Hello,

We sell machines from a catalogue to workshops that build log and timber-frame houses. They want to cut notches and tenons without turning the log. Please design a six-axis robot arm with a milling spindle, riding on a floor track. We expect to sell 500 a year.

The arm must carry 150 kg at its tool flange, tool included, and reach 2.0 m from its upright axis to the wrist centre. It works on both sides of the track, so it needs 300° about that axis. Every arm joint should reach 80°/s. The carriage needs 3.6 m of travel at 1.4 m/s. The spindle gives 8 kW at up to 24,000 rpm and takes the HSK-F63 holders our customers own. The flange follows ISO 9409-1, size 160, for other tools. Joints must fit within 1 mm.

The track gets a floor strip 7 m by 1.1 m, on a 150 mm concrete slab that may be 12 mm out of level from end to end. No track part may be longer than 2.2 m on delivery. The workshop's crane lifts 1 t, and must set the arm on its carriage in one lift.

The halls are full of wood dust and damp. There is 400 V three-phase and air at 6 bar. Our control cabinet stands on the floor beside the track. The machine must suit ISO 10218-1, and a trapped person must be freed with the drives off.

Without the cabinet it should cost us no more than €70,000 to build. We are an ordinary machine builder: turning, milling, sheet metal, welding, painting and assembly in house. Outside we use foundries for sand, die and investment casting, a forge, plastics and rubber moulders, extruders, gear and heat-treatment shops, printing services, board makers and the usual drive and bearing dealers.

Regards,
Purchasing and product management

**Design reasoning**

**1. Loads to design for**

- Weight: 150 kg at the flange, arm stretched out level. This sizes axes 2 and 3.
- Cutting: 8 kW at 24,000 rpm is 3.2 Nm, or 530 N on a 12 mm cutter.
- Overrun: the carriage hits its end stop at full speed with the drive still pushing.
- Tipping: the stretched arm loads the track with about 10 kNm at rest and up to 16 kNm in motion (estimates).

**2. A track that arrives in pieces**

A one-piece bed breaks the 2.2 m limit. I use four like sections of 1,360 mm, which is 17 rail pitches of 80 and 102 rack teeth, so both patterns run on over the joints. The rails come in lengths of up to 1,920 mm. At 2,000 sections a year a pattern pays, so they are sand-cast iron. Welded frames would each need fixturing and stress relief.

The rails lie on the outer walls. On top of the walls they would face upward and collect chips. Each rail rests on a milled shoulder. The rack is drawn up against a ledge on the right wall.

Two tonnes on feet 285 mm from the middle resist only 2,000 × 9.81 × 0.285 = 5.6 kNm of the 10 kNm. The bed must therefore be anchored. It stands on 48 hollow M24 × 1.5 screws, which level it by 8 mm up or down, and an M12 anchor passes through each.

**3. Driving and stopping the carriage**

The motor gives 15 Nm through 16:1 and a pinion of 63.66 mm radius: 15 × 16 × 0.93 / 0.06366 = 3.5 kN. At 1.6 m/s it turns at 3,840 rpm, of 4,500.

About 1,440 kg moves, payload included (estimate). An overrun brings 0.5 × 1,440 × 1.6² = 1,840 J, the drive adds 9 kN × 0.07 m = 630 J, and its rotor about 180 J. Two hydraulic buffers at each end take 4,000 J. Their posts are 40 mm S355. At 36 kN, 98 mm above the upper screw, the section through that screw sees 180 MPa.

**4. Turning over its own cables**

Axis 1 uses a bought hollow reducer, 200:1, whose own bearings carry the arm. The motor stands off centre and leaves the middle free for an 85 mm cable tube. The loom lies in a 1.57 m free loop on an acetal tray under the base, so 170° of turn twists it by 170 / 1.57 = 108° a metre. A 40 mm pin stops the frame just past ±170°.

**5. Holding the arm without a balancer**

The worst hold on axis 2 is estimated at 8.4 kNm, with 150 kg added beyond the spindle. A balancer would relieve the drive. It is also another bought unit with two more joints in the dust, behind the shoulder where the cables move. I take a larger reducer, rated 8.5 kNm.

The ratio is boxed in. Below 8,400 / (38 × 0.8) = 276 the motor cannot hold the load. Above 4,500 × 6 / 80 = 337 the joint is too slow. At 291 it gives 38 × 291 × 0.8 = 8.8 kNm and 93°/s.

Lower arm, elbow, forearm and wrist are hollow ductile iron castings. The lower arm has 8 mm walls and thins toward the elbow, where the elbow housing swings.

**6. A forearm with little play**

A second hollow reducer on axis 4 would cost more than gears. Two spur stages, 155/13 × 124/14 = 105.6, leave a 59 mm cable bore and put the motor beside it. The 1 mm fit calls for flanks ground after hardening. That work goes out. The last mesh has 0.05 mm of backlash at 124 mm radius, and the first adds a quarter of that: 0.5 mrad in all, or 0.27 mm at a cutter 0.55 m off the axis. Two taper roller bearings, preloaded by a peeled shim, carry the forearm.

**7. A narrow wrist, and a cutter at right angles**

A motor in line with axis 5 would reach 334 mm from the wrist's middle, and would meet the log. A flat train of three gears puts it beside the axis, inside the housing, and the gear side ends at 189 mm.

An in-line spindle would put the cutter 0.86 m from axis 5. Set square to axis 6, it is √(415² + 362²) = 551 mm away, so 530 N loads the joint with 0.29 kNm instead of 0.46.

| Axis | Motor, ratio | Rated | Top speed used |
|---|---|---|---|
| 1 | 38 Nm, 200 | 3.6 kNm | 100°/s |
| 2 | 38 Nm, 291 | 8.5 kNm | 90°/s |
| 3 | 19 Nm, 221 | 2.9 kNm | 90°/s |
| 4 | 8 Nm, 105.6 | 740 Nm | 150°/s |
| 5 | 5 Nm, 175.5 | 740 Nm | 120°/s |
| 6 | 5 Nm, 105 | 400 Nm | 190°/s |

**8. Lines, boards and dust**

An energy chain beside the bed brings power, signals and air to the carriage. From the elbow on, the spindle's lines run in a 69 mm hose, which a sprung loop behind the elbow draws back. Two boards sit in a closed room in the frame. The board maker is to varnish both against damp, but to leave bare the plugs, the switches and the mounting pads, where the screens meet the frame. One reads the resolvers. The other has six buttons that each free one arm brake from the 24 V supply. The track motor has a release knob.

With the mains off, the buttons are dead. A 24 V battery of 3.4 Ah in the cabinet must therefore back the core that feeds them; it isn't in the model yet. The core that opens the brakes in service is not to be backed, so a power cut still closes every brake. The two largest brakes together draw 1.4 A, which the battery would give for 3.4 / 1.4 = 2.4 hours at its nominal capacity.

**9. How it is made**

- Bed, base, frame, arm, elbow, forearm, wrist: sand-cast iron, with 3 mm of stock on milled faces.
- Gear covers, the wrist's cable cover, oil pan: sand-cast aluminium.
- Plates, brackets, lids: cut by laser or flame, most then drilled in jigs.
- Shafts, pins, tubes: turned. Gears: hobbed, carburised, ground.
- Spindle holder: welded from plates and a tube, then faced. Keypad: moulded silicone. Cable carrier on axis 5: printed nylon.
- Bought: motors, reducers, rails, rack, bearings, seals, buffers, chain, hose set, spindle.

**10. Putting it together and keeping it running**

1. Level, key and anchor the bed. Fit troughs, rails, rack, carriage, drive and end stops.
2. On a stand, build base, reducer 1 and frame, then reducer 2, lower arm and motor 2.
3. Build elbow and forearm on the bench, then join them to the lower arm through reducer 3.
4. Build the wrist on the bench and screw it to the forearm.
5. Lower the arm onto two guide pins and tighten eight M24.
6. Fit looms, boards, spindle and hose. Fill with oil and set the zeros with a two-pin gauge.

The arm's gearboxes have oil ports, and a lubricator feeds the rack through its pinion.

**11. Check against the brief**

- 150 kg, tool included: not shown, even with its centre at the flange. Axis 2 holds about 7.2 of 8.5 kNm, but axis 3 about 2.65 of 2.9, which needs the castings' true weights. With the centre more than about 150 mm in front, axis 3 passes its rating; the buyer has yet to say where the tools' centres lie.
- Reach: met, 320 + 975 + √(887² + 200²) = 2,204 mm.
- Turn about the upright axis: met, 340°. Joint speed: met with little load, 90°/s at the slowest, though axes 2 and 3 then give only part of their torque. Lifting the full load at 80°/s takes 7.2 × 1.4 / 0.8 = 12.6 kW on axis 2: its 6 kW motor must be shown to bear that briefly, or grow.
- Travel and speed: met, 4,040 mm and 1.6 m/s.
- Spindle, HSK-F63, ISO 9409-1-160: met, 8 kW at 24,000 rpm and eleven M12 on 160 mm.
- 1 mm fit: to be tested. Axis 4 uses 0.27 mm of it; the play and give of the other axes must first be added.
- Floor strip: met, about 6.33 × 1.0 m, chain trough included.
- Slab: the anchors go 85 mm deep, of 150, but whether they hold the 16 kNm is still to be worked out. Out of level: met, 16 mm of adjustment.
- Longest track part: met, 1,920 mm; the energy chain comes rolled up.
- Crane: not shown. The arm is put at about 900 kg without slings, and must be weighed with them. The whole machine is put at 2 t, to be weighed.
- Dust and damp: seals are in place, but the boards' varnish isn't in the model yet; to be tested.
- 400 V and 6 bar: met. The spindle's inverter is in the cabinet.
- ISO 10218-1: to be assessed, stop circuit and stopping distances included. Freeing a person: not met yet, and to be tested. The arm's brakes can be released with the mains on, but with the mains off only once the cabinet has its battery. The push that each axis then needs is not yet known. The arm sinks when axis 2 or 3 is released, so it must be propped first. Before the machine is sold, it must get a screw prop, its length and load still to be worked out. The model still lacks this prop.
- Cost: not costed; quotes must be set against the €70,000. Sand castings, cut plates, the spur train and the missing balancer serve it.

Still open:

- With 150 kg on top of the spindle, axis 3 holds about 3.3 kNm, above its rating and below its peak. The brief doesn't ask for this, and the manual must forbid it.
- At the spindle's rated 6.4 Nm a 12 mm cutter pushes with 1.07 kN. Axes 4 and 5 can then run above their rating for short cuts. The controller must cap the torque, or both need larger drives.
- The hose covers a wrist axis's whole range only while the other two stand clear, and even then its bracket stops axis 5 at 114° on one side. With two near their ends it kinks, so the controller's zones must bar those poses. Two axes at a time are free within ±120° on axis 4, −60° to 75° on axis 5 and −90° to 135° on axis 6. How far one may go beyond while the others move is to be tried on the first machine.
- The loom under axis 1 and the hose flex harder than is usual for long life, and are wearing parts. How often to change them must be settled with their makers.

design.py (build123d, millimetres) builds the pieces and their assembly, and ends with product, the parts list, where each made piece names the folder of its shop programs. Its other words: bodies: what moves as one, the first standing still; joins: how the copies of a body hold; joints: a tree, each at 0 in the pose drawn; stops: copies that meet at the end of a range; couples: gears, screws, belts and cables; order: each copy with the way it comes from, and how far; show: about six seconds of the product at work; stands: false if it is held, hung or bolted down; mounted: what a wall, door or bench holds; slack: loose by nature, but captive; yearly: how many are made in a year; spec: the ratings, loads, sizes and flows of such a product; drives: what moves each axis; tools: tool points with their payload; harnesses: wires and cables with their ends, holds and runs, cut to length; tolerances: datums, sizes and fits that matter, by piece. Part 1 of 6:

FILE: design.py
"""Six-axis 150 kg arm with a milling spindle, on a floor track.

Each link has its own frame: x forward, y to the left, z up, with the origin on its axis.
"""

import math
from bisect import bisect
from dataclasses import dataclass, replace
from functools import cache
from itertools import accumulate

from build123d import *


# ---------------------------------------------------------------- features

CUT, KEEP, ASIDE = Mode.SUBTRACT, Mode.INTERSECT, Mode.PRIVATE
STOCK = 3  # machining stock on castings
DRAFT = 2
PRESS = 0.01  # interference on the radius
RING_LEAD = 0.8  # on the radius
PITCH = {3: 0.5, 4: 0.7, 5: 0.8, 6: 1, 8: 1.25, 10: 1.5, 12: 1.75, 16: 2, 20: 2.5, 24: 3}
CLEARANCE = {3: 3.4, 4: 4.5, 5: 5.5, 6: 6.6, 8: 9, 10: 11, 12: 13.5, 16: 17.5, 24: 25}
HEAD = {3: 5.5, 4: 7, 5: 8.5, 6: 10, 8: 13, 10: 16, 12: 18, 16: 24, 24: 36}  # ISO 4762
SOCKET = {3: 2.5, 4: 3, 5: 4, 6: 5, 8: 6, 10: 8, 12: 10, 16: 14, 24: 19}
CENTRE = (0, 0)


def spot(way, at, level):
    """The point that lies at a level along an axis; at gives the two other coordinates in their order."""
    point = list(at)
    point.insert("XYZ".index(way[-1]), level)
    return Vector(*point)


def sense(way):
    return -1 if way[0] == "-" else 1


def heading(way):
    return spot(way, CENTRE, sense(way))


def polar(radius, angle, about=CENTRE):
    return about[0] + radius * math.cos(math.radians(angle)), about[1] + radius * math.sin(math.radians(angle))


def bolt_circle(d, count, first=0, about=CENTRE):
    return [polar(d / 2, first + 360 * k / count, about) for k in range(count)]


def grid(us, vs):
    return [(u, v) for u in us for v in vs]


@dataclass(frozen=True)
class Holes:
    """Like holes that start at a level, on a face that looks toward way."""

    way: str
    at: list
    level: float
    kind: str  # tap, clear, drill or ream
    size: float
    depth: float
    through: bool = False
    sink: float = 0  # height of the counterbore above the level
    sink_d: float = 0
    fine: float = 0  # pitch, if not coarse

    @property
    def pitch(self):
        return self.fine or PITCH[self.size]

    @property
    def d(self):
        return CLEARANCE[self.size] if self.kind == "clear" else self.size

    @property
    def drill_d(self):
        return round(self.d - (self.pitch if self.kind == "tap" else 0.2 if self.kind == "ream" else 0), 2)

    @property
    def drill_depth(self):
        return self.depth + (0 if self.through else 2.5 * self.pitch if self.kind == "tap" else 0.6 if self.kind == "ream" else 0)

    @property
    def counterbore(self):
        return self.sink_d or math.ceil(HEAD[self.size]) + 2

    def passing(self, level, depth, sink=0):
        """The clearance holes of the piece that is screwed down on these threads."""
        return replace(self, kind="clear", level=level, depth=depth, through=True, sink=sink, sink_d=0)


@dataclass(frozen=True)
class Seat:
    """A machined round face or bore, open toward way over depth; core is what is hollow in its middle."""

    way: str
    at: tuple
    d: float
    level: float
    depth: float
    core: float = 0
    lead: float = 0  # chamfer at the mouth of a fit


def zero_hole(way, at, level):
    """Each joint has one of these on both its links: they lie parallel at its zero, and then take a two-pin gauge"""
    return Holes(way, [at], level, "ream", 6, 8)


def corners(points):
    """An outline through corners (u, v) or (u, v, radius): for each, where its arc starts, passes and ends."""
    path = []
    for before, here, after in zip(points[-1:] + points[:-1], points, points[1:] + points[:1]):
        p = complex(*here[:2])
        if len(here) == 2:
            path.append((p, None, p))
            continue
        a, b = ((q - p) / abs(q - p) for q in (complex(*before[:2]), complex(*after[:2])))
        half = math.acos((a * b.conjugate()).real) / 2
        leg = here[2] / math.tan(half)
        path.append((p + a * leg, p + (a + b) / abs(a + b) * here[2] * (1 / math.sin(half) - 1), p + b * leg))
    return path


def belt(circles, inset=0):
    """An outline that runs anticlockwise round circles (u, v, radius); a negative radius is hollow."""
    wheels = [(complex(u, v), r - inset) for u, v, r in circles]
    normals = []
    for (p, r), (q, s) in zip(wheels, wheels[1:] + wheels[:1]):
        lean = (r - s) / abs(q - p)
        normals.append((q - p) / abs(q - p) * complex(lean, -math.sqrt(1 - lean * lean)))
    return [(p + r * a, p + abs(r) * -1j * (b - a) / abs(b - a), p + r * b) for (p, r), a, b in zip(wheels, normals[-1:] + normals, normals)]


def oblong(u0, u1, v0, v1, radius=0):
    return corners([(u, v, radius) if radius else (u, v) for u, v in ((u0, v0), (u1, v0), (u1, v1), (u0, v1))])


def beside(about, angle, radius, offset):
    """A point beside a radial line, anticlockwise from it."""
    return polar(offset, angle + 90, polar(radius, angle, about))


def sketch(axis, path, level):
    point = lambda p: spot(axis, (p.real, p.imag), level)
    lines = []
    for (start, middle, end), (following, _, _) in zip(path, path[1:] + path[:1]):
        if middle is not None:
            lines.append(Edge.make_three_point_arc(point(start), point(middle), point(end)))
        if abs(following - end) > 1e-6:
            lines.append(Edge.make_line(point(end), point(following)))
    return Face(Wire(lines))


def pad(axis, path, start, end, mode=Mode.ADD, draft=0, edge=0, foot=0):
    """Extrudes an outline from one level to another; edge and foot round its far and near rim."""
    face, run = sketch(axis, path, start), spot(axis, CENTRE, end - start)
    if face.normal_at().dot(run) < 0:
        face = sketch(axis, [arc[::-1] for arc in path[::-1]], start)
    solid = Solid.extrude_taper(face, run, draft) if draft else Solid.extrude(face, run)
    for radius, side in ((edge, -1), (foot, 0)):
        if radius:
            solid = solid.fillet(radius, solid.edges().group_by(Axis((0, 0, 0), run))[side])
    if mode != ASIDE:
        add(solid, mode=mode)
    return solid


def wedge(axis, sections, mode=Mode.ADD):
    """A ruled loft through (level, outline)."""
    add(Solid.make_loft([sketch(axis, path, level).outer_wire() for level, path in sections], ruled=True), mode=mode)


def spun(axis, profile, at=(CENTRE,), mode=Mode.ADD):
    """Revolves a profile of (radius, level) or (radius, level, fillet) about an axis, at each place."""
    solid = Solid.revolve(sketch("Y", corners(profile), 0), 360, Axis.Z)
    solids = [solid.moved(Plane(spot(axis, place, 0), z_dir=heading(axis)).location) for place in at]
    if mode != ASIDE:
        add(solids, mode=mode)
    return solids[0]


def rod(axis, d, start, end, at=(CENTRE,), mode=Mode.ADD, bore=0):
    return spun(axis, [(bore / 2, start), (d / 2, start), (d / 2, end), (bore / 2, end)], at, mode)


def boss(axis, d, start, end, at=(CENTRE,), mode=Mode.ADD, edge=2, draft=4):
    """A drafted round pad, d across at its end."""
    flare = abs(end - start) * math.tan(math.radians(draft))
    return spun(axis, [(0, start), (d / 2 + flare, start), (d / 2, end, edge), (0, end)], at, mode)


def drill(*patterns):
    for h in patterns:
        r, core = h.d / 2, h.drill_d / 2
        profile = [(0, h.sink), (h.counterbore / 2, h.sink), (h.counterbore / 2, 0), (r, 0)] if h.sink else [(0, 1), (r, 1)]
        if h.through:
            profile += [(r, -h.depth - 1), (0, -h.depth - 1)]
        else:
            profile += [*{"tap": [(r, -h.depth), (core, -h.depth)], "ream": [(r, -h.drill_depth)]}.get(h.kind, []), (core, -h.drill_depth), (0, -h.drill_depth - 0.6 * core)]
        spun(h.way[-1], [(radius, h.level + sense(h.way) * z) for radius, z in profile], h.at, CUT)


def hole_and_slot(holes):
    """Seats for a pair of dowels; the second is drawn out toward the first, and only fixes the turn about it."""
    first, second = holes.at
    toward = math.degrees(math.atan2(first[1] - second[1], first[0] - second[0]))
    drill(replace(holes, at=[first]))
    pad(holes.way[-1], belt([(*polar(side, toward, second), holes.size / 2 + 0.01) for side in (-1, 1)]), holes.level, holes.level - sense(holes.way) * holes.depth, CUT)


def bore(*seats, stock=0):
    """Cuts seats to size, or with stock as they are cored."""
    for s in seats:
        if s.depth > stock:
            r, lead = s.d / 2 - stock, 0 if stock else s.lead
            mouth = [(r, s.depth - lead), (r + lead, s.depth)] if lead else [(r, s.depth + stock)]
            profile = [(0, stock), (r, stock), *mouth, (0, s.depth + stock)]
            spun(s.way[-1], [(radius, s.level + sense(s.way) * z) for radius, z in profile], [s.at], CUT)


def spigot_seat(*seats):
    """Faces the seat of a motor or cap, and gives the spigot's bore a lead-in of 30 degrees for the O-ring."""
    bore(*seats)
    for s in seats:
        cone = [(0, 0), (s.core / 2 + RING_LEAD, 0), (s.core / 2 - RING_LEAD, -2 * RING_LEAD * math.sqrt(3)), (0, -2 * RING_LEAD * math.sqrt(3))]
        spun(s.way[-1], [(radius, s.level + sense(s.way) * z) for radius, z in cone], [s.at], CUT)


def face_off(way, level, path=None):
    """Mills away the stock that stands beyond a level."""
    pad(way[-1], path or oblong(-1500, 1500, -1500, 1500), level, level + sense(way) * 3 * STOCK, CUT)


def section(x, y0, y1, z0, z1, n):
    """A smooth outline across X; n is 2 for an ellipse and 6 for nearly a square."""
    lines = []
    for side in (1, -1):
        turns = [k * math.pi / 400 for k in range(401)]
        full = lambda value: math.copysign(abs(round(value, 12)) ** (2 / n), value)
        fine = [Vector(x, (y0 + y1) / 2 + side * (y1 - y0) / 2 * full(math.sin(t)), (z0 + z1) / 2 + (z1 - z0) / 2 * full(math.cos(t))) for t in turns]
        run = [0, *accumulate((b - a).length for a, b in zip(fine, fine[1:]))]
        marks = [(bisect(run, run[-1] * k / 12) - 1, run[-1] * k / 12) for k in range(1, 12)]
        points = [fine[0], *(fine[i] + (fine[i + 1] - fine[i]) * ((s - run[i]) / (run[i + 1] - run[i])) for i, s in marks), fine[-1]]
        lines.append(Edge.make_spline(points, [Vector(0, way * side * run[-1] / 12, 0) for way in (1, -1)], parameters=list(range(13)), scale=False))
    return Wire(lines)


def flowing(rows, mode=Mode.ADD):
    """A smooth loft along X through evenly spaced rows (x, y0, y1, z0, z1, n)."""
    add(Solid.make_loft([section(*row) for row in rows]), mode=mode)


@dataclass(frozen=True)
class Gear:
    """Involute spur teeth of 20 degrees, with one tooth on the first axis."""

    module: float
    teeth: int
    shift: float = 0
    backlash: float = 0.1
    over: float = 0  # how far the flanks run on past the tip

    @property
    def r(self):
        return self.module * self.teeth / 2

    @property
    def tip(self):
        return self.r + self.module * (1 + self.shift)

    @property
    def root(self):
        return self.tip - 2.25 * self.module

    def outline(self):
        alpha = math.radians(20)
        base, involute = self.r * math.cos(alpha), lambda a: math.tan(a) - a
        thick = self.module * (math.pi / 2 + 2 * self.shift * math.tan(alpha)) - self.backlash
        half = lambda r: math.degrees(thick / 2 / self.r + involute(alpha) - involute(math.acos(min(base / r, 1))))
        low, path = max(base, self.root), []
        for k in range(self.teeth):
            point = lambda r, side: complex(*polar(r, 360 * k / self.teeth + side * half(r)))
            rise, fall = ([point(r, side) for r in (low, (low + self.tip) / 2, self.tip + self.over)] for side in (-1, 1))
            feet = [[(point(self.root, side), None, point(self.root, side))] if low > self.root else [] for side in (-1, 1)]
            path += [*feet[0], tuple(rise), tuple(fall[::-1]), *feet[1]]
        return path


@dataclass(frozen=True)
class Motor:
    """A servo motor: flange face on z = 0, body toward +z, socket toward +x or at the end."""

    name: str
    size: float
    length: float
    spigot: float
    circle: float
    screw: int
    flange: float
    shaft_bore: float
    grams: int
    socket: str
    rotor: float = 0.5  # its diameter, as a share of the size
    stack: float = 0.6  # where the stator ends, as a share of the length

    def behind_stator(self, share):
        return (self.stack + share) * self.length

    def threads(self, way, at, level, depth=0):
        return Holes(way, bolt_circle(self.circle, 4, 45, at), level, "tap", self.screw, depth or 2 * self.screw, through=bool(depth))


@dataclass(frozen=True)
class Reducer:
    """A two-stage cycloidal reducer: output face on z = 0, body toward +z."""

    name: str
    ratio: int
    flange_d: float
    body_d: float
    carrier_d: float
    length: float
    flange: tuple
    case_screws: tuple  # circle, count, thread
    carrier_screws: tuple  # circle, angles in each of three groups, thread
    bore: float
    grams: int

    @property
    def grip(self):
        return self.flange[1] - self.flange[0]

    def case_holes(self, about=CENTRE):
        return bolt_circle(*self.case_screws[:2], 180 / self.case_screws[1], about)

    def carrier_holes(self, about=CENTRE):
        return [polar(self.carrier_screws[0] / 2, group + angle, about) for group in (0, 120, 240) for angle in self.carrier_screws[1]]


# ---------------------------------------------------------------- sizes

DECK_TOP = 400
SHOULDER = (320, 680)  # axis 2 on the frame
LOWER_ARM = 975
ELBOW_OFFSET = 200
FOREARM = 887
FLANGE = 200
POSE = (-57, 53, -18, -68, -57, 49)
RANGES = ((-170, 170), (-65, 140), (-180, 70), (-300, 300), (-130, 130), (-300, 300))
OVERRUN = 2  # degrees from the end of a range to its stop
DAMPER = 25  # from a stop's radial plane to the face of its damper


def overrun(axis, side):
    return RANGES[axis - 1][side > 0] + side * OVERRUN


def stop_lug(about, angle, side, inner, outer, root, tip):
    """The outline of a lug that meets a damper which stands on one side of a radial plane."""
    return corners([(*beside(about, angle, radius, side * (DAMPER + back)), 4) for radius, back in ((inner, 0), (outer, 0), (outer, tip), (inner, root))])


# Bought drives
MAIN_MOTOR = Motor("AC servo motor 400 V 6 kW 38 N m, ten poles, long stack, up to 4500 rpm, with resolver and 24 V brake of 50 N m", 155, 297, 130, 180, 10, 20, 22, 25000, "side", rotor=0.6, stack=0.68)
TRACK_MOTOR = Motor("AC servo motor 400 V 4 kW 15 N m, up to 4500 rpm, with resolver and 24 V brake of 25 N m", 155, 228, 130, 180, 10, 20, 22, 18000, "box")
ELBOW_MOTOR = Motor("AC servo motor 400 V 5 kW 19 N m, up to 4500 rpm, with resolver and 24 V brake of 25 N m", 135, 250, 110, 155, 8, 18, 22, 15000, "side")
ROLL_MOTOR = Motor("AC servo motor 400 V 2 kW 8 N m, up to 4500 rpm, with resolver and 24 V brake of 14 N m", 112, 235, 95, 130, 8, 18, 22, 9500, "end")
WRIST_MOTOR = Motor("AC servo motor 400 V 1.6 kW 5 N m, up to 4500 rpm, with resolver and 24 V brake of 9 N m", 90, 180, 80, 104, 6, 10, 14, 5500, "middle")
MOTOR_SHAFT = 28  # how far a shaft stands out
SHANK = 24  # how deep a pinion is pressed into it
STEM = {14: 7.015, 22: 11.02}  # radius of a pinion's shank, for each bore
CORD, GROOVE, GROOVE_WIDTH = 2.5, 2, 3.5  # O-rings
SHIM = 1  # what is left of a shim of 2 when all sizes are nominal; it is peeled in leaves of 0.025
PRELOAD = 0.04  # how far a pair of taper bearings is drawn together past the end of its play
REDUCER_1 = Reducer("hollow cycloidal reducer 200:1, 3900 N m running, 9800 permitted", 200, 390, 325, 300, 150, (48, 80), (358, 12, 16), (264, (-24, -8, 8, 24), 16), 110, 108000)
REDUCER_2 = Reducer("cycloidal reducer 291:1, 8500 N m running, 21000 permitted", 291, 355, 310, 280, 190, (125, 150), (333, 16, 12), (200, (-27, -9, 9, 27), 16), 56, 98000)
REDUCER_3 = Reducer("cycloidal reducer 221:1, 2900 N m running, 7200 permitted", 221, 270, 226, 200, 114, (31, 56), (249, 16, 10), (160, (-27, -9, 9, 27), 12), 48, 32000)
REDUCER_5 = Reducer("cycloidal reducer 81:1, 780 N m running, 1950 permitted", 81, 190, 156, 136, 62, (37, 52), (174, 12, 8), (108, (-13, 13), 10), 30, 8500)
REDUCER_6 = Reducer("cycloidal reducer 105:1, 600 N m running, 1500 permitted", 105, 204, 168, 146, 62, (24, 37), (187, 16, 8), (122, (-15, 15), 8), 32, 9500)
BOLT_SEAT_1, BOLT_SEAT_5 = 136, 50  # where the heads of through bolts bear in a carrier
TIGHT = 0.03  # how much a seat is under its bearing cup
BASE_BUNDLE, FRAME_BUNDLE, ARM_BUNDLE, WRIST_BUNDLE, SPINDLE_BUNDLE, TRACK_BUNDLE, TRACK_MOTOR_BUNDLE, BOARD_BUNDLE, LEAD_BUNDLE = 40, 38, 26, 17, 22, 42, 15, 23, 8

# Track
HOLE_PITCH = 80  # of a size 35 profile rail, and of the rack that is sold to match it
SECTION = 17 * HOLE_PITCH
SECTIONS = 4
BAY = SECTION / 3
BED_ROW = range((HOLE_PITCH - SECTION) // 2, SECTION // 2, HOLE_PITCH)  # half a pitch from each end, so that the pitch runs on over the joints
BED_FAR = 2655
BED_NEAR = BED_FAR - SECTIONS * SECTION
BED_HALF = 330
BED_TOP = 300
BED_FLOOR = 215
MEMBERS = (-BAY, 0, BAY)
RAIL_Z = 255
RACK_Z = 175
BLOCK_FACE = BED_HALF + 48  # profile rail 35
BED_SHOULDER = (RACK_Z + 20, RAIL_Z - 17)  # rack and rails are pushed against the band between their seats
BED_BAND = BED_HALF + 3
BED_SEATS = [(RACK_Z - 26, BED_SHOULDER[0]), (BED_SHOULDER[1], BED_TOP + 5)]
BED_SIDES = [Holes(way, grid(BED_ROW, [RAIL_Z]), sense(way) * BED_HALF, "tap", 8, 22) for way in ("+X", "-X")]
BED_EDGES = [Holes(way, grid([(k - 3.5) * SECTION / 8 for k in range(8)], [BED_TOP - 11]), sense(way) * BED_HALF, "tap", 6, 18, True) for way in ("+X", "-X")]  # for cams and guards
RACK_LEDGE = BED_HALF + 28  # on the right wall; the rack is screwed up against it, through its side and behind its teeth
RACK_THREADS = Holes("-Z", grid([BED_HALF + 13], [y + HOLE_PITCH / 2 for y in BED_ROW[:-1]]), BED_SHOULDER[0], "tap", 10, BED_FLOOR - BED_SHOULDER[0], True)  # clear of the fishplates
BED_RESTS = (-4 * HOLE_PITCH, 4 * HOLE_PITCH)  # ribs flush with the ledge, on which the section lies while its left side is milled
# The bed stands on hollow screws. Each is levelled from above; the floor is drilled through its bore, and the anchor's nut then locks it.
FOOT_THREADS = Holes("+Z", grid((-285, 285), [y + side * 50 for y in MEMBERS for side in (-1, 1)]), BED_FLOOR, "tap", 24, 54, True, fine=1.5)
FOOT_POCKETS = Holes("+Z", FOOT_THREADS.at, BED_FLOOR, "drill", 32, 15.5)  # sink the nuts; the drill's cone seats the washer
FOOT_TOP = BED_FLOOR - 27  # levels 8 up or down
BED_POST = 312  # middle of the thick ends of the walls
STOP_SCREWS = (215, 275)
BED_END_THREADS = [Holes(way, grid((-BED_POST, BED_POST), STOP_SCREWS), sense(way) * SECTION / 2, "tap", 16, 33) for way in ("+Y", "-Y")]
BED_TIE_HOLES = [Holes(way, grid((-510, -170, 170, 510), [70]), sense(way) * 325, "tap", 8, 14, True) for way in ("+X", "-X")]  # hold the casting on the mill, and take the earth
FISHPLATE = (16, 120, 80)  # keys two sections together in a slot that is milled with their rail seats
FISHPLATE_Z = 95
FISHPLATE_SEAT = BED_HALF - 3
FISHPLATE_SLOT = [FISHPLATE_Z + side * (FISHPLATE[2] / 2 + 0.02) for side in (-1, 1)]
FISHPLATE_HOLES = Holes("+X", grid((-40, 40), (FISHPLATE_Z - 20, FISHPLATE_Z + 20)), FISHPLATE_SEAT + FISHPLATE[0], "clear", 12, FISHPLATE[0], True)
FISHPLATE_THREADS = [Holes(way, [(y - math.copysign(SECTION / 2, y), z) for y, z in FISHPLATE_HOLES.at], sense(way) * FISHPLATE_SEAT, "tap", 12, 26, True) for way in ("+X", "-X")]
BED_ZERO = zero_hole("+X", (0, BED_FLOOR + 12), BED_BAND)
DECK = 30  # over the cheeks
DECK_REBATE = 4
DECK_THICK = DECK + DECK_REBATE
DECK_SHOULDER = BLOCK_FACE - 0.03
DECK_FRONT, DECK_REAR = -765, 485
CHEEK = 20
DECK_HALF = BLOCK_FACE + CHEEK
DECK_EDGE = DECK_HALF + 6
DECK_OUTLINE = [(-DECK_EDGE, DECK_FRONT, 8), (351, DECK_FRONT, 8), (351, -545, 8), (510, -545, 8), (510, -300, 40), (DECK_EDGE, -200, 40), (DECK_EDGE, DECK_REAR, 8), (-DECK_EDGE, DECK_REAR, 8)]
CHEEK_TOP = DECK_TOP - DECK
CHEEK_BLANK = 25
CHEEK_OUTLINE = [(-460, CHEEK_TOP + 2), (-460, 203, 10), (-330, 203, 20), (-270, 280, 40), (270, 280, 40), (330, 203, 20), (460, 203, 10), (460, CHEEK_TOP + 2)]
CHEEK_SEATS = [(200, RAIL_Z + 50), (CHEEK_TOP - 10, CHEEK_TOP + 30)]  # the band between them stands on the ball blocks
BLOCKS = (-400, 400)
BLOCK_HOLES = grid((-31, 31), (-41, 41))
CHEEK_HOLES = Holes("+X", [(y + u, RAIL_Z + v) for y in BLOCKS for u, v in BLOCK_HOLES], DECK_HALF, "clear", 10, CHEEK, True)
CHEEK_THREADS = Holes("+Z", grid([DECK_HALF - CHEEK / 2], (-430, -370, -120, 120, 370, 430)), CHEEK_TOP, "tap", 12, 24)
CHEEK_ZERO = zero_hole("+X", (0, 320), DECK_HALF)
CHEEK_TOOLING = Holes("+X", grid((-400, -160, 160, 400), [325]), DECK_HALF, "drill", 8, CHEEK_BLANK, True)  # hold the plate on the mill
CHAIN_X = 530  # the energy chain is behind the base
LINK_PITCH = 100
LINK_OUTSIDE, LINK_INSIDE = (82, 64), (58, 48)  # width and height
CHAIN_LINKS = (11, 5, 12)  # in the trough, in the bend and in the upper run
CHAIN_RADIUS = LINK_PITCH / 2 / math.sin(math.pi / 2 / CHAIN_LINKS[1])
CHAIN_END = (96, 80)  # width and length of the end brackets
TROUGH = 2
CHAIN_FIXED = (CHAIN_X, 740, TROUGH + LINK_OUTSIDE[1] / 2)  # the first pin
CHAIN_LAST_PIN = (CHAIN_FIXED[1] + LINK_PITCH * (CHAIN_LINKS[0] - CHAIN_LINKS[2]), CHAIN_FIXED[2] + 2 * CHAIN_RADIUS)
CHAIN_MOVING = (CHAIN_X, CHAIN_LAST_PIN[0] - 75, CHAIN_LAST_PIN[1])  # the strain relief
CHAIN_ARM_OUTLINE = [(275, 365, 10), (440, 365, 30), (580, 505, 30), (580, 610, 10), (470, 610, 30), (375, 535, 30), (375, DECK_REAR - 3, 15), (275, DECK_REAR - 3, 10)]  # passes the end stop
CHAIN_ARM_THREADS = Holes("+Z", grid((295, 360), (385, 465)), DECK_TOP, "tap", 10, DECK_THICK, True)
DECK_CLAMP_THREADS = Holes("+Z", [(365, 40)], DECK_TOP, "tap", 8, 14)
TRACK_DRIVE = (434, -628)
TRACK_PINION = 63.66  # pitch radius: 400 a turn
PINION_GUARD = (71, 74)  # inner and outer radius; it clears the tips of the teeth
TRACK_RATIO = 16
DRIVE_THREADS = Holes("+Z", grid((394, 474), (-528, -492)), CHEEK_TOP, "tap", 12, 26)
DRIVE_DOWELS = Holes("+Z", grid((414, 454), [-510]), DECK_TOP, "ream", 10, DECK, True)  # fix the pinion's depth of mesh
DECK_HOLES = Holes("+Z", [(side * x, y) for side in (1, -1) for x, y in CHEEK_THREADS.at] + DRIVE_THREADS.at, DECK_TOP - 13, "clear", 12, DECK - 13, True, 13)
WELL = 560  # the cables of axis 1 lie in a loop in this hole, on a tray
TRAY = 6
TRAY_THREADS = Holes("-Z", bolt_circle(WELL + 30, 6), DECK_TOP - DECK_THICK, "tap", 8, 14)
TREAD = (-290, 140, -675, -470)
TREAD_THREADS = Holes("+Z", grid((TREAD[0] + 15, TREAD[1] - 15), (TREAD[2] + 15, TREAD[3] - 15)), DECK_TOP, "tap", 6, DECK_THICK, True)
STOP_PLATE = 40
BUFFER = 75  # from the post to the plunger's tip
BUFFER_STROKE = 70  # the deck then lands on the buffer's collar
BUFFER_PLUNGER = 36
BUFFER_BODY = (45, 1.5, 160)  # thread, pitch and length of the cylinder, which passes through the post
BUFFER_NUT = (55, 10)  # across flats, as is the collar, and height
BUFFER_Z = DECK_TOP - 27
BUFFER_HOLE = Holes("-Y", [(0, BUFFER_Z)], 0, "drill", BUFFER_BODY[0] + 1, STOP_PLATE, True)
STOP_HEAD = 32  # from the buffer's axis to the post's sides and top
STOP_PLATE_HOLES = Holes("+Y", grid([0], STOP_SCREWS), STOP_PLATE, "clear", 16, STOP_PLATE, True)
STOP_PLATE_OUTLINE = corners([(-19, 190, 4), (26, 190, 4), (26, 236, 6), (72, 250, 4), (72, 316, 4), (STOP_HEAD, 322, 6),
                              (STOP_HEAD, BUFFER_Z + STOP_HEAD, 8), (-STOP_HEAD, BUFFER_Z + STOP_HEAD, 8), (-STOP_HEAD, BUFFER_Z - 20, 20), (-19, BED_TOP + 10, 20)])  # its lug closes the rail
TRAVEL = (BED_NEAR + BUFFER - DECK_FRONT, BED_FAR - BUFFER - DECK_REAR)  # from buffer to buffer; the controller brakes before it

# Base
BASE_SKIRT = 8
BASE_FOOT = 35
BASE_TOP = 190
BASE_REAR = -505
FEET = (45, 135, 225, 315)
BASE_BOLTS = Holes("+Z", [polar(360, foot + side) for foot in FEET for side in (-7.5, 7.5)], BASE_FOOT - 2, "clear", 24, BASE_FOOT - 2, True, 2, 48)
BASE_JACKS = Holes("+Z", [polar(385, foot) for foot in FEET], BASE_FOOT, "drill", 12, BASE_FOOT - 6, True)
BASE_GUIDES = Holes("+Z", [polar(418, foot) for foot in FEET], BASE_FOOT, "ream", 16, BASE_FOOT, True)
BASE_MARKS = Holes("+Z", [polar(335, foot) for foot in FEET], BASE_FOOT, "drill", 10, 12)
STOP_PADS = [side * (22.5 + 15 * k) for side in (1, -1) for k in range(10)]  # for extra stops
STOP_PAD_THREADS = Holes("+Z", [polar(262, angle) for angle in STOP_PADS], 171, "tap", 10, 16)
BASE_SEATS = [Seat("+Z", CENTRE, 420, BASE_TOP, STOCK, 310), Seat("+Z", CENTRE, REDUCER_1.body_d + 0.3, BASE_TOP - 44, 44, REDUCER_1.body_d - 8, 1)]
PAN_RIM = 147
PAN_FLANGE = 8
PAN_FLOOR = 113
BASE_UNDER = Seat("-Z", CENTRE, 386, PAN_RIM, STOCK, 310)
GEAR_1_THREADS = Holes("+Z", REDUCER_1.case_holes(), BASE_TOP, "tap", 16, BASE_TOP - PAN_RIM, True)
PAN_THREADS = Holes("-Z", bolt_circle(354, 6, 30), PAN_RIM, "tap", 6, 14)
PAN_SEATS = [Seat("+Z", CENTRE, 380, PAN_RIM, STOCK, 316), Seat("+Z", CENTRE, REDUCER_1.body_d + 0.05, 122, PAN_RIM - 122, 312, 1), Seat("+Z", CENTRE, 110, PAN_FLOOR - 13, 13, 92, 1)]
BASE_ZERO = zero_hole("-Y", (0, 135), -298)
PLATE_THREADS = Holes("-X", grid((-185, 0, 185), (20, 110)), BASE_REAR, "tap", 6, 11)
PLATE_OUTLINE = oblong(-195, 195, 11, 119, 6)
PLATE = 3
CONNECTOR = 4  # thickness of the connector plate
BASE_SOCKETS = {"power": 0, "spindle": -122, "link": 122}  # y of each
SOCKET_SIZES = {"power": 130, "spindle": 83, "link": 83}  # between the screws of bulkhead housings 24 B and 10 B
SOCKET_Z = 62
EARTH_THREAD = Holes("+Z", [(-465, 205)], 150, "tap", 8, 16, True)
LUG = 1  # thickness of a ring terminal
DRAIN_Z = 160
BASE_CLAMP_THREADS = Holes("-Z", [(-265, -64)], 110, "tap", 8, 15)

# Frame
FRAME_SEAT = BASE_TOP + REDUCER_1.flange[1]
MOTOR_1 = (-85, 145)
TURRET_TOP = 385
CHEEK_BACK = -65
REDUCER_2_BACK = 10
HUB_2 = REDUCER_2_BACK - REDUCER_2.length  # the output face lies deep in the lower arm's drum
CASE_2_FACE = HUB_2 + REDUCER_2.flange[1]  # the flange and its screw heads are sunk in the cheek
MOTOR_2_FACE = 75
BOARD_FACE = 125
STOP_PIN = (250, 0)
STOP_BOSS = 225
STOP_SOCKET = Seat("-Z", STOP_PIN, 40.2, STOP_BOSS + 70, 70, 0, 1)
FRAME_UNDER = [Seat("-Z", CENTRE, REDUCER_1.carrier_d, FRAME_SEAT, 5, 214, 1), Seat("-Z", CENTRE, 334, FRAME_SEAT - 5, 10, 290), Seat("-Z", STOP_PIN, 78, STOP_BOSS, STOCK)]
FRAME_TOP = [Seat("+Z", MOTOR_1, 222, TURRET_TOP, STOCK, 120), Seat("+Z", MOTOR_1, MAIN_MOTOR.spigot, TURRET_TOP - 30, 30, 122, 1)]
TUBE_1_BORE = Seat("-Z", CENTRE, 86, TURRET_TOP + 4, 30, 78)
TUBE_1_SEAT = Seat("+Z", CENTRE, 130, TURRET_TOP, 2 * STOCK, TUBE_1_BORE.d)
FRAME_RIGHT = [Seat("-Y", SHOULDER, REDUCER_2.flange_d + 5, CASE_2_FACE, CASE_2_FACE - CHEEK_BACK, REDUCER_2.body_d - 10), Seat("-Y", SHOULDER, REDUCER_2.body_d, CASE_2_FACE + 25, 25, REDUCER_2.body_d - 8, 1)]
FRAME_LEFT = [Seat("+Y", SHOULDER, 300, MOTOR_2_FACE, STOCK, 120), Seat("+Y", SHOULDER, MAIN_MOTOR.spigot, MOTOR_2_FACE - 26, 26, 122, 1)]
CARRIER_1_THREADS = Holes("-Z", REDUCER_1.carrier_holes(), FRAME_SEAT, "tap", 16, 27)
CASE_2_THREADS = Holes("-Y", REDUCER_2.case_holes(SHOULDER), CASE_2_FACE, "tap", 12, 23)
MOTOR_1_THREADS = MAIN_MOTOR.threads("+Z", MOTOR_1, TURRET_TOP)
MOTOR_2_THREADS = MAIN_MOTOR.threads("+Y", SHOULDER, MOTOR_2_FACE, 20)
TUBE_1_THREADS = Holes("+Z", bolt_circle(104, 3, 60), TURRET_TOP, "tap", 6, 24, True)
TURRET_CLAMP_THREAD = Holes("+Z", [(-40, -112)], TURRET_TOP + STOCK, "tap", 8, 12)
TURRET_PLUG = Holes("+Z", [(-112, -45)], 378, "tap", 12, 17, True, fine=1.5)
LEVEL_PLUG = Holes("+X", [(200, 352)], MOTOR_1[0] + 80, "tap", 12, 12, fine=1.5)
LEVEL_WAY = replace(LEVEL_PLUG, kind="drill", size=8, depth=48, through=True)
TURRET_SCREW = Holes("+Y", [(-22, 272)], 205, "tap", 10, 18, sink=4)
FRAME_ZEROS = [zero_hole("-Y", (0, 275), -209), zero_hole("+X", (11, SHOULDER[1] + 38), 492)]
BOARD_ENTRY = (66, 444)
ENTRY_THREADS = Holes("-X", grid([BOARD_ENTRY[0]], (BOARD_ENTRY[1] - 44, BOARD_ENTRY[1] + 44)), 88, "tap", 4, 11, True)
CHEEK_DRAIN = Holes("+Y", [polar(114, 262, SHOULDER)], MOTOR_2_FACE, "tap", 12, 20, True, fine=1.5)
CHEEK_PLUGS = Holes("+Y", [polar(114, angle, SHOULDER) for angle in (62, 105)], MOTOR_2_FACE, "tap", 12, 20, True, fine=1.5)
BOARD_COVER = [(372, 452, 14), (228, 512, 30), (95, 505, 14), (95, 365, 30), (150, 325, 20), (268, 325, 20)]
BOARD_WINDOW = [(341, 446, 10), (225, 494, 20), (113, 488, 10), (113, 376, 20), (160, 343, 12), (260, 343, 12)]
BOARD_COVER_THREADS = Holes("+Y", [(354, 449), (226, 503), (104, 496), (104, 370), (165, 334), (263, 334)], BOARD_FACE, "tap", 5, 10)
REGULATOR_THREADS = Holes("+Y", [(70, 742), (72, 696)], 25, "tap", 8, 24, True)
FRAME_EYE = Holes("+Y", [(250, 880)], 25, "drill", 12, 65, True)
STOP_PIN_THREAD = Holes("-Y", [(STOP_PIN[0], 252)], -34, "tap", 10, 15, True, 10)

# Lower arm
ELBOW = (0, LOWER_ARM)
ARM_INNER = -150
ARM_PARTING = -275
ARM_COVERS = (-340, -312)
HUB_2_POCKET = REDUCER_2.body_d / 2 + 4  # radius at its floor
ARM_OUTLINE = [(0, 0, 172), (-30, 170, 206), (0, LOWER_ARM, 132), (-16, 740, 150)]
HUB_3 = -206
ARM_SEATS = [Seat("+Y", CENTRE, 356, CHEEK_BACK - 5, STOCK, 320), Seat("+Y", CENTRE, REDUCER_2.body_d + 6, HUB_2 + 4, 2 * STOCK, REDUCER_2.carrier_d - 10),
             Seat("+Y", CENTRE, REDUCER_2.carrier_d, HUB_2, 4, 140, 1), Seat("+Y", ELBOW, 320, HUB_3 + 4, STOCK, 190), Seat("+Y", ELBOW, REDUCER_3.carrier_d, HUB_3, 4, 110, 1)]
ARM_COVER_SEATS = [Seat("-Y", CENTRE, 300, ARM_COVERS[0], STOCK, 220), Seat("-Y", ELBOW, 250, ARM_COVERS[1], STOCK, 176)]
HUB_2_HOLES = Holes("-Y", REDUCER_2.carrier_holes(), HUB_2 - 22, "clear", 16, 22, True, 3)
HUB_3_HOLES = Holes("-Y", REDUCER_3.carrier_holes(ELBOW), HUB_3 - 17, "clear", 12, 17, True, 3)
ARM_PLUGS = [Holes("-Y", [CENTRE], HUB_2 - 25, "tap", 12, 15, True, fine=1.5), Holes("-Y", [ELBOW], HUB_3 - 20, "tap", 12, 12, True, fine=1.5)]
ARM_COVER_THREADS = [Holes("-Y", bolt_circle(252, 4, 45), ARM_COVERS[0], "tap", 6, 11), Holes("-Y", bolt_circle(204, 4, 45, ELBOW), ARM_COVERS[1], "tap", 6, 11)]
ARM_WINDOW = (-8, 378)
ARM_BOSSES = Holes("+Y", [(ARM_WINDOW[0] + u, ARM_WINDOW[1] + v) for u, v in grid((-69, 69), (-77, 77))], ARM_INNER + 10, "tap", 12, 18, True)
ARM_ZEROS = [zero_hole("+X", (-90, 38), 171.5), zero_hole("-X", (-214, LOWER_ARM), -132.5)]


@dataclass(frozen=True)
class StopPad:
    """A pad on the lower arm, with a damper hooked over each of its two radial ends."""

    about: tuple
    angles: tuple
    inner: float
    outer: float
    radius: float  # of the dampers
    top: float

    @property
    def ends(self):
        return list(zip((-1, 1), self.angles))

    @property
    def outline(self):
        first, last = self.angles
        middle = lambda r: (*polar(r / math.cos(math.radians(last - first) / 2), (first + last) / 2, self.about), 0.85 * r)
        return corners([polar(self.inner, first, self.about), (*polar(self.outer, first, self.about), 8), middle(self.outer), (*polar(self.outer, last, self.about), 8), polar(self.inner, last, self.about), middle(self.inner)])

    @property
    def threads(self):
        return Holes("+Y", [beside(self.about, angle, self.radius, -20 * side) for side, angle in self.ends], self.top, "tap", 8, 15)


STOP_PAD, STOP_PAD_DRAFT = 49, 3
ARM_STOPS = {2: StopPad(CENTRE, (54, 110), 164, 226, 200, -105), 3: StopPad(ELBOW, (248, 292), 163, 210, 181, -160)}

# Elbow housing and the gears of axis 4
TUBE_AXIS = (0, ELBOW_OFFSET)
HOUSING_NOSE = 130
MOTOR_3_FACE = -70
MOTOR_4 = (225, 130)
MOTOR_4_FACE = -185
CASE_FRONT = -179
CASE_FLOOR = -203
CASE_RIM = -272
# All flanks are ground after hardening, to ISO 1328 grade 5. The centres are fixed; the layshaft is picked from three classes of tooth thickness, 0.02 apart,
# to suit the housing's measured centres. The forearm then has under two arc minutes of play.
PINION_4, WHEEL_4, SHAFT_4, BULL_4 = Gear(1.25, 13, 0.45, 0.04), Gear(1.25, 155, -0.45, 0.04), Gear(2, 14, 0.5, 0.025), Gear(2, 124, -0.5, 0.025)


def bearing_to(a, b):
    return math.degrees(math.atan2(b[1] - a[1], b[0] - a[0]))


STAGE_1, STAGE_2, MOTOR_4_SPAN = PINION_4.r + WHEEL_4.r, SHAFT_4.r + BULL_4.r, math.dist(TUBE_AXIS, MOTOR_4)
LAYSHAFT = polar(STAGE_2, bearing_to(TUBE_AXIS, MOTOR_4) + math.degrees(math.acos((STAGE_2**2 + MOTOR_4_SPAN**2 - STAGE_1**2) / (2 * STAGE_2 * MOTOR_4_SPAN))), TUBE_AXIS)
LAYSHAFT_CUPS = (-284, -189)  # the backs of both bearings
LAYSHAFT_SEAT = Seat("-X", LAYSHAFT, 47 - TIGHT, LAYSHAFT_CUPS[1], 13, 30, 0.5)
GEAR_CASE = [(*TUBE_AXIS, 146), (262, 92, 42), (268, 205, 40), (130, 238, 78)]
CASE_THREADS = Holes("-X", [*(polar(138.5, angle, TUBE_AXIS) for angle in (90, 150, 210, 270)), (135, 60), (286, 67), (296, 222), (160, 302)], CASE_RIM, "tap", 6, 14)
CASE_DOWELS = Holes("-X", [polar(138.5, 180, TUBE_AXIS), (298, 150)], CASE_RIM, "ream", 6, 10)
CASE_PLUGS = Holes("+X", [(158, 272), (128, 92)], CASE_FRONT, "tap", 12, CASE_FRONT - CASE_FLOOR, True, fine=1.5)
HOUSING_FRONT = [Seat("+X", TUBE_AXIS, 260, HOUSING_NOSE, STOCK, 206), Seat("+X", TUBE_AXIS, 220, 113, 17, 200, 1), Seat("+X", TUBE_AXIS, 210 - TIGHT, 72, 41, 186, 1)]
HOUSING_REAR = [Seat("-X", TUBE_AXIS, 165 - TIGHT, -150, 53, 144, 1), Seat("-X", LAYSHAFT, 64, CASE_FLOOR + 1, 1, 40), LAYSHAFT_SEAT, Seat("-X", MOTOR_4, ROLL_MOTOR.spigot, -177, 26, 87)]
MOTOR_4_SEAT = Seat("+X", MOTOR_4, 154, MOTOR_4_FACE, 2 * STOCK, ROLL_MOTOR.spigot)
HOUSING_RIGHT = [Seat("-Y", CENTRE, 276, -150, 46, 216), Seat("-Y", CENTRE, REDUCER_3.body_d, -125, 25, REDUCER_3.body_d - 8, 1), Seat("-Y", CENTRE, ELBOW_MOTOR.spigot, -62, 25, 102)]
MOTOR_3_SEAT = Seat("+Y", CENTRE, 186, MOTOR_3_FACE, 2 * STOCK, ELBOW_MOTOR.spigot)
CASE_3_THREADS = Holes("-Y", REDUCER_3.case_holes(), -150, "tap", 10, 24)
MOTOR_3_THREADS = ELBOW_MOTOR.threads("+Y", CENTRE, MOTOR_3_FACE, 17)
MOTOR_4_THREADS = ROLL_MOTOR.threads("+X", MOTOR_4, MOTOR_4_FACE, 18)
EARS = (165, 220)
EAR_THREADS = Holes("-Y", [polar(168, angle) for angle in EARS], -110, "tap", 8, 30, True)
DRUM_PLUGS = Holes("+Y", [polar(101, -62), polar(101, -88)], -72, "tap", 12, 15, True, fine=1.5)
TUBE_SCREW = Holes("+Y", grid([12], (214, 148)), 120, "tap", 6, 8.5)
LIFTING_THREAD = Holes("+Z", [(-235, 200)], 306, "tap", 12, 18)

ELBOW_ZEROS = [zero_hole("-X", (-138, 0), -148), zero_hole("+Y", (100, ELBOW_OFFSET), 124)]
SADDLE_HALF = 112
SADDLE_PAD = (-106, 90, 334)  # from, to, top
SADDLE_THREADS = [Holes(way, grid((SADDLE_PAD[0] + 14, SADDLE_PAD[1] - 14), [318]), sense(way) * SADDLE_HALF, "tap", 12, 20) for way in ("+Y", "-Y")]
FITTING_THREADS = Holes("+Z", grid((30, 56), [-99]), SADDLE_PAD[2], "tap", 6, 12)
TUBE_BLEND = [(-181, -129, 166, 71, 329, 2.1), (-165, -119.5, 138, 80.5, 319.5, 2.04), (-149, -117, 124.5, 83, 317, 2), (-133, -115.3, 118, 84.7, 315.3, 2), (-117, -113, 114, 87, 313, 2)]  # from the gear case into the tube
NECK_CHEEK = [(-66, 126, -80), (-25, 138, -60), (16, 138, -32), (57, 128, 2), (98, 120, 42), (139, 116, 84)]  # from the drum up to the tube, in front of the motor: z, front, left edge
COVER_4_BACK = CASE_RIM - 10
CAP_FACE = CASE_RIM - 22
CAP_FLANGE = 7
COVER_4_HUB = [(0, COVER_4_BACK + 2), (104, COVER_4_BACK + 2), (62, CAP_FACE + 1, 40), (0, CAP_FACE + 1)]  # the wall swells toward the layshaft, whose thrust it bears
COVER_4_SEATS = [Seat("+X", LAYSHAFT, 47, CAP_FACE - 1, CASE_RIM - CAP_FACE + 1, 34, 0.5), Seat("+X", TUBE_AXIS, 85, CASE_RIM - 10, 10, 66, 1)]  # the outer cup is a push fit
CAP_SEAT = Seat("-X", LAYSHAFT, 90, CAP_FACE, STOCK, 47)
CAP_THREADS = Holes("-X", bolt_circle(64, 4, 45, LAYSHAFT), CAP_FACE, "tap", 6, 14)
COVER_4_PLUGS = Holes("-X", [(-70, 270), (200, 100)], COVER_4_BACK, "tap", 12, 7, True, fine=1.5)

# Forearm
WRIST_JOINT = 526
WRIST_NECK = 109  # radius of the joint
TUBE_TAIL = -200
FOREARM_FLANGE = 14
FLANGE_BACK = WRIST_JOINT - FOREARM_FLANGE
WRIST_THREADS = Holes("-X", bolt_circle(204, 24, 7.5), WRIST_JOINT, "tap", 6, 13)
TAIL_THREADS = Holes("-X", bolt_circle(96, 8), TUBE_TAIL, "tap", 10, 22)
FOREARM_COLLAR = (110, HOUSING_NOSE + 1.5)  # radius and back of the collar that shields the seal
FOREARM_OUTSIDE = [(59, TUBE_TAIL), (59.98, TUBE_TAIL + 1), (59.98, -179), (60 + PRESS, -178), (60 + PRESS, -145), (64, -130), (68, 50), (74, 66), (75 + 2 * PRESS, 70), (75 + 2 * PRESS, 110), (94, 110), (95, 112),
                   (95, FOREARM_COLLAR[1]), FOREARM_COLLAR, (FOREARM_COLLAR[0], 138), (96, 142, 8), (96, FLANGE_BACK), (WRIST_NECK, FLANGE_BACK),
                   (WRIST_NECK, WRIST_JOINT - 1), (WRIST_NECK - 1, WRIST_JOINT), (89.95, WRIST_JOINT), (89.95, WRIST_JOINT + 4), (89, WRIST_JOINT + 5)]
FOREARM_INSIDE = [(82, 170, 30), (54, 100, 30), (48, -120, 30), (36, -155, 20)]  # as cored
FOREARM_WINDOW = (290, 420, -38, 38)  # for a hand to the cable clamp
FOREARM_COVER = (260, 450, 96, 1.5, (140, 220))  # from, to, inner radius, thickness, angles
FOREARM_COVER_THREADS = Holes("-Y", grid((272, 438), [0]), -FOREARM_COVER[2], "tap", 6, 14, True)
WRIST_CLAMP_THREAD = Holes("+Z", [(445, 0)], -81.7, "tap", 8, 15, True)
FOREARM_RIM_THREADS = [Holes(way, [(WRIST_JOINT - FOREARM_FLANGE / 2, 0)], sense(way) * WRIST_NECK, "tap", 6, 9) for way in ("+Y", "-Y", "+Z")]
FOREARM_ZERO = zero_hole("+Y", (150, 0), 96)

# Wrist
WRIST_CENTRE = (FOREARM, 0)
PINION_5, IDLER_5, WHEEL_5 = (Gear(2, teeth, backlash=0.05) for teeth in (30, 90, 65))
IDLER = (FOREARM - WHEEL_5.r - IDLER_5.r, 0)
MOTOR_5 = (IDLER[0] - IDLER_5.r - PINION_5.r, 0)
MOTOR_5_FACE = -100
FORK_HALF = 105
THROAT = FOREARM - 205
GEAR_RIM = -152
CABLE_RIM = 114
TILT_SIDE = 92
GEARS_5 = -156  # inner face of the three gears
WRIST_ROWS = [(523, -109, 109, -109, 109, 2), (556, -118, 110, -109.5, 109.5, 2.2), (589, -135, 113, -110, 110, 2.75), (622, -142, 114, -109.5, 109.5, 3.2), (655, -142, 113, -107, 107, 3.5),
              (688, -142, 112, -102, 102, 3.7), (721, -142, 112, -95, 95, 3.9), (754, -140, 112, -85, 85, 4), (787, -138, 111, -72, 72, 4)]
WRIST_ROOM_ROWS = [(546, -92, 92, -92, 92, 2), (579, -108, 101, -99, 99, 2.55), (612, -122, 103, -100, 100, 3.05), (645, -126, 103, -98, 98, 3.4), (678, -128, 102, -94, 94, 3.7), (711, -128, 102, -87, 87, 3.9)]
THROAT_ROUNDS = (30, 85)  # into the gear side and the cable side
GEAR_LOBE = (FOREARM + 12, 0, 152)
GEAR_SIDE = [GEAR_LOBE, (668, 36, 86), (618, -8, 66), (655, -50, 72), (765, -224, -100)]
CABLE_SIDE = [(FOREARM + 12, 0, 74), (606, 0, 68)]
CABLE_DOME = [(500, 5), (750, 18, 400), (835, 37, 200), (1000, 37)]  # the cover's back: x, height over the rim, radius
WRIST_REAR = [Seat("-X", CENTRE, 2 * WRIST_NECK + 12, WRIST_JOINT, STOCK, 156), Seat("-X", CENTRE, 180, WRIST_JOINT + 6, 6, 156, 1)]
WRIST_RIGHT = [Seat("-Y", WRIST_CENTRE, 204, -129, STOCK, 146), Seat("-Y", WRIST_CENTRE, REDUCER_5.body_d, -100, 29, 148, 1), Seat("-Y", MOTOR_5, WRIST_MOTOR.spigot, -92, 60, 60), Seat("-Y", IDLER, 60, -140, STOCK)]
WRIST_LEFT = [Seat("+Y", WRIST_CENTRE, 90, 100, CABLE_RIM - 100, 82, 1)]
MOTOR_5_SEAT = Seat("+Y", MOTOR_5, 124, MOTOR_5_FACE, 2 * STOCK, WRIST_MOTOR.spigot)
MOTOR_5_THREADS = WRIST_MOTOR.threads("+Y", MOTOR_5, MOTOR_5_FACE)
CASE_5_THREADS = Holes("-Y", REDUCER_5.case_holes(WRIST_CENTRE), -129, "tap", 8, 17)
IDLER_SOCKET = Holes("-Y", [IDLER], -140, "ream", 16, 8)
IDLER_THREAD = Holes("-Y", [IDLER], -130, "tap", 8, 16)
FORK_TOOLING = Holes("-Y", [polar(113, angle, WRIST_CENTRE) for angle in (80, -80)], -117, "tap", 12, 12, True)  # hold the casting on the mill
GEAR_COVER_THREADS = Holes("-Y", [*(polar(GEAR_LOBE[2] - 11, angle, GEAR_LOBE) for angle in (-95, -35, 25, 80)), (790, 127), (680, 113), (593, 57), (563, -10), (635, -108), (755, -113)], GEAR_RIM, "tap", 6, 13)
GEAR_COVER_FACE = -186
GEAR_COVER_PLUGS = Holes("-Y", [(630, 45), (742, -76)], GEAR_COVER_FACE + 2, "tap", 12, 9, True, 3, 28, 1.5)
CABLE_COVER_THREADS = Holes("+Y", [(FOREARM + 75, 0), *grid([770], (-61, 61)), *grid([606], (-59, 59))], CABLE_RIM, "tap", 5, 11)
TRUNNION_THREADS = Holes("+Y", bolt_circle(106, 4, 45, WRIST_CENTRE), CABLE_RIM, "tap", 6, CABLE_RIM - FORK_HALF, True)
TILT_STOP = FOREARM - 100  # a rib inside the fork carries both dampers of axis 5
TILT_DAMPERS = [Holes(way, [(TILT_STOP, -90)], sense(way) * (DAMPER - 12), "tap", 8, 2 * (DAMPER - 12), True) for way in ("+Z", "-Z")]
FORK_CLAMP_THREAD = Holes("+Y", [(792, -34)], CABLE_RIM, "tap", 8, CABLE_RIM - FORK_HALF, True)
WRIST_ZERO = zero_hole("+Z", (GEAR_LOBE[0], -141), GEAR_LOBE[2])

# Tilting body and turning disc
DISC = 20
CASE_6_FACE = FLANGE - DISC - REDUCER_6.flange[1]
MOTOR_6_FACE = 100
TILT_REAR = -86
TRUNNION_END = 75
TRUNNION_BEARING = TRUNNION_END + 16
TILT_FRONT = [Seat("+X", CENTRE, 216, CASE_6_FACE, STOCK, 156), Seat("+X", CENTRE, REDUCER_6.body_d, 126, 17, 160, 1), Seat("+X", CENTRE, WRIST_MOTOR.spigot, 92, 23, 72)]
MOTOR_6_SEAT = Seat("-X", CENTRE, 124, MOTOR_6_FACE, 2 * STOCK, WRIST_MOTOR.spigot)
TILT_RIGHT = [Seat("-Y", CENTRE, 170, -TILT_SIDE - 4, STOCK, 120), Seat("-Y", CENTRE, REDUCER_5.carrier_d, -TILT_SIDE, 4, 0, 1)]
TILT_LEFT = [Seat("+Y", CENTRE, 170, 100, STOCK, 96), Seat("+Y", CENTRE, 110 - TIGHT, TRUNNION_END, 25, 90, 1), Seat("+Y", CENTRE, 100, TRUNNION_END - 2, 2, 66), Seat("+Y", CENTRE, 76, 58, 15, 66, 0.5)]
CARRIER_WAY = Holes("+Z", [(0, 65)], 74, "drill", CLEARANCE[6], 19)
CARRIER_THREAD = replace(CARRIER_WAY, kind="tap", size=6, depth=37, through=True)
CARRIER_DRUM = 30  # radius
COIL_5 = CABLE_RIM + 23  # where the lead of motor 6 comes out onto the drum
TILT_ZERO = zero_hole("+Z", (0, -82), 74)
DISC_ZERO = zero_hole("+Y", (-12, 0), 100)  # faces the notch of the zero plate
ZERO_PLATE_THREADS = Holes("+Y", grid([134], (-29, 29)), 102.5, "tap", 4, 7)
TILT_PLUGS = [Holes(way, [(120, 0)], sense(way) * 100, "tap", 12, 17, True, fine=1.5) for way in ("+Z", "-Z")]  # with the wrist level, one fills and one drains; with axis 4 a quarter turned, they show the level
PLUG_FLATS = 107  # the flats for these plugs run from here to the front
CASE_6_THREADS = Holes("+X", REDUCER_6.case_holes(), CASE_6_FACE, "tap", 8, 15)
MOTOR_6_THREADS = WRIST_MOTOR.threads("-X", CENTRE, MOTOR_6_FACE, 15)
CARRIER_5_THREADS = Holes("-Y", REDUCER_5.carrier_holes(), -TILT_SIDE, "tap", 10, 17)
TILT_LID_THREADS = Holes("-X", [(0, 58), (-62, 0), (0, -58), (62, 0)], TILT_REAR, "tap", 5, 10)
TILT_LID_OUTLINE = oblong(-69, 69, -63, 63, 20)
DISC_PILOT = 100  # ISO 9409-1-160-11-M12
DISC_THREADS = Holes("+X", bolt_circle(160, 12, 90)[1:], 0, "tap", 12, DISC + 4, True)
DISC_DOWEL = Holes("+X", [(0, 80)], 0, "ream", 12, 12)
DISC_HOLES = Holes("+X", REDUCER_6.carrier_holes(), -9, "clear", 8, DISC - 9, True, 9)

# Tool
BRACKET = 10
SPACER_FLANGE = BRACKET + 20
FORK_BACK = 109
FORK = 19  # faced from 20 after welding
FORK_FACE = FORK_BACK + FORK
SPINDLE_BACK = FORK_FACE + 12
SPINDLE_AXIS = (215, -5)
TOOL_TIP = -362
TOOL_HOLES = Holes("+X", bolt_circle(160, 4, 30) + bolt_circle(160, 4, 60), SPACER_FLANGE, "clear", 12, SPACER_FLANGE - BRACKET, True)
BRACKET_OUTLINE = [(0, 0, 104), (-77, 200, 15), (-104, 70, 14)]
POST_THREADS = Holes("+X", [(-71, 155), (-79, 195)], BRACKET, "tap", 8, BRACKET, True)
POST_OUTLINE = [(-81, 138, 3), (-56, 143, 3), (-96, 352, 3), (-122, 350, 3)]
POST_FACE = BRACKET + 20
END_CLAMP_THREADS = Holes("-X", [(-104.5, 327), (-107.5, 342)], POST_FACE, "tap", 6, 12)
HOSE_END = (40, 0, 380)  # middle of the ball joint
HOSE_BALL = 60  # radius
HOSE_LEAN = 12  # the ball swings 28 degrees every way
FORK_OUTLINE = [(-252, 93, 2), (-252, 72, 2), (-168, 72, 26), (-168, -84, 26), (-252, -84, 2), (-252, -107, 2), (130, -107, 4), (130, 150, 4), (-72, 150, 4), (-72, 93, 4)]
FORK_SEAT = (-80, 135, -140, 180)
FORK_HOLES = Holes("+X", grid((-155, -100), (-97, 82)), FORK_FACE, "drill", 7, FORK, True)
FORK_THREADS = Holes("+X", grid([116], (22, 36, 96, 110)), FORK_FACE, "tap", 6, FORK, True)
LOW_SCREWS = grid((-60, 60), [-95])
SPINDLE_PLATE_THREADS = Holes("-X", grid((-30, 30), [132]) + LOW_SCREWS, FORK_FACE, "tap", 10, 12, True)
SPINDLE_DOWELS = Holes("-X", grid([SPINDLE_AXIS[1]], (-95, 115)), SPINDLE_BACK, "ream", 8, 10)  # through the spindle plate into spindle and fork plate
SPINDLE_PLATE_OUTLINE = oblong(-76, 134, -114, 250, 3)
SPINDLE_THREADS = Holes("-X", grid((-55, 45), (-70, 0, 80)), SPINDLE_BACK, "tap", 8, 15)

# Hose saddle
SADDLE = 5
SADDLE_TOP = 392
HOSE_BORE = 52
HOSE_D = 69
HOSE_GUIDE = (325, -12, 474)
HOSE_COIL = (240, 8, 6)  # length, turns, wire
HOSE_START = (330, -135, 524)
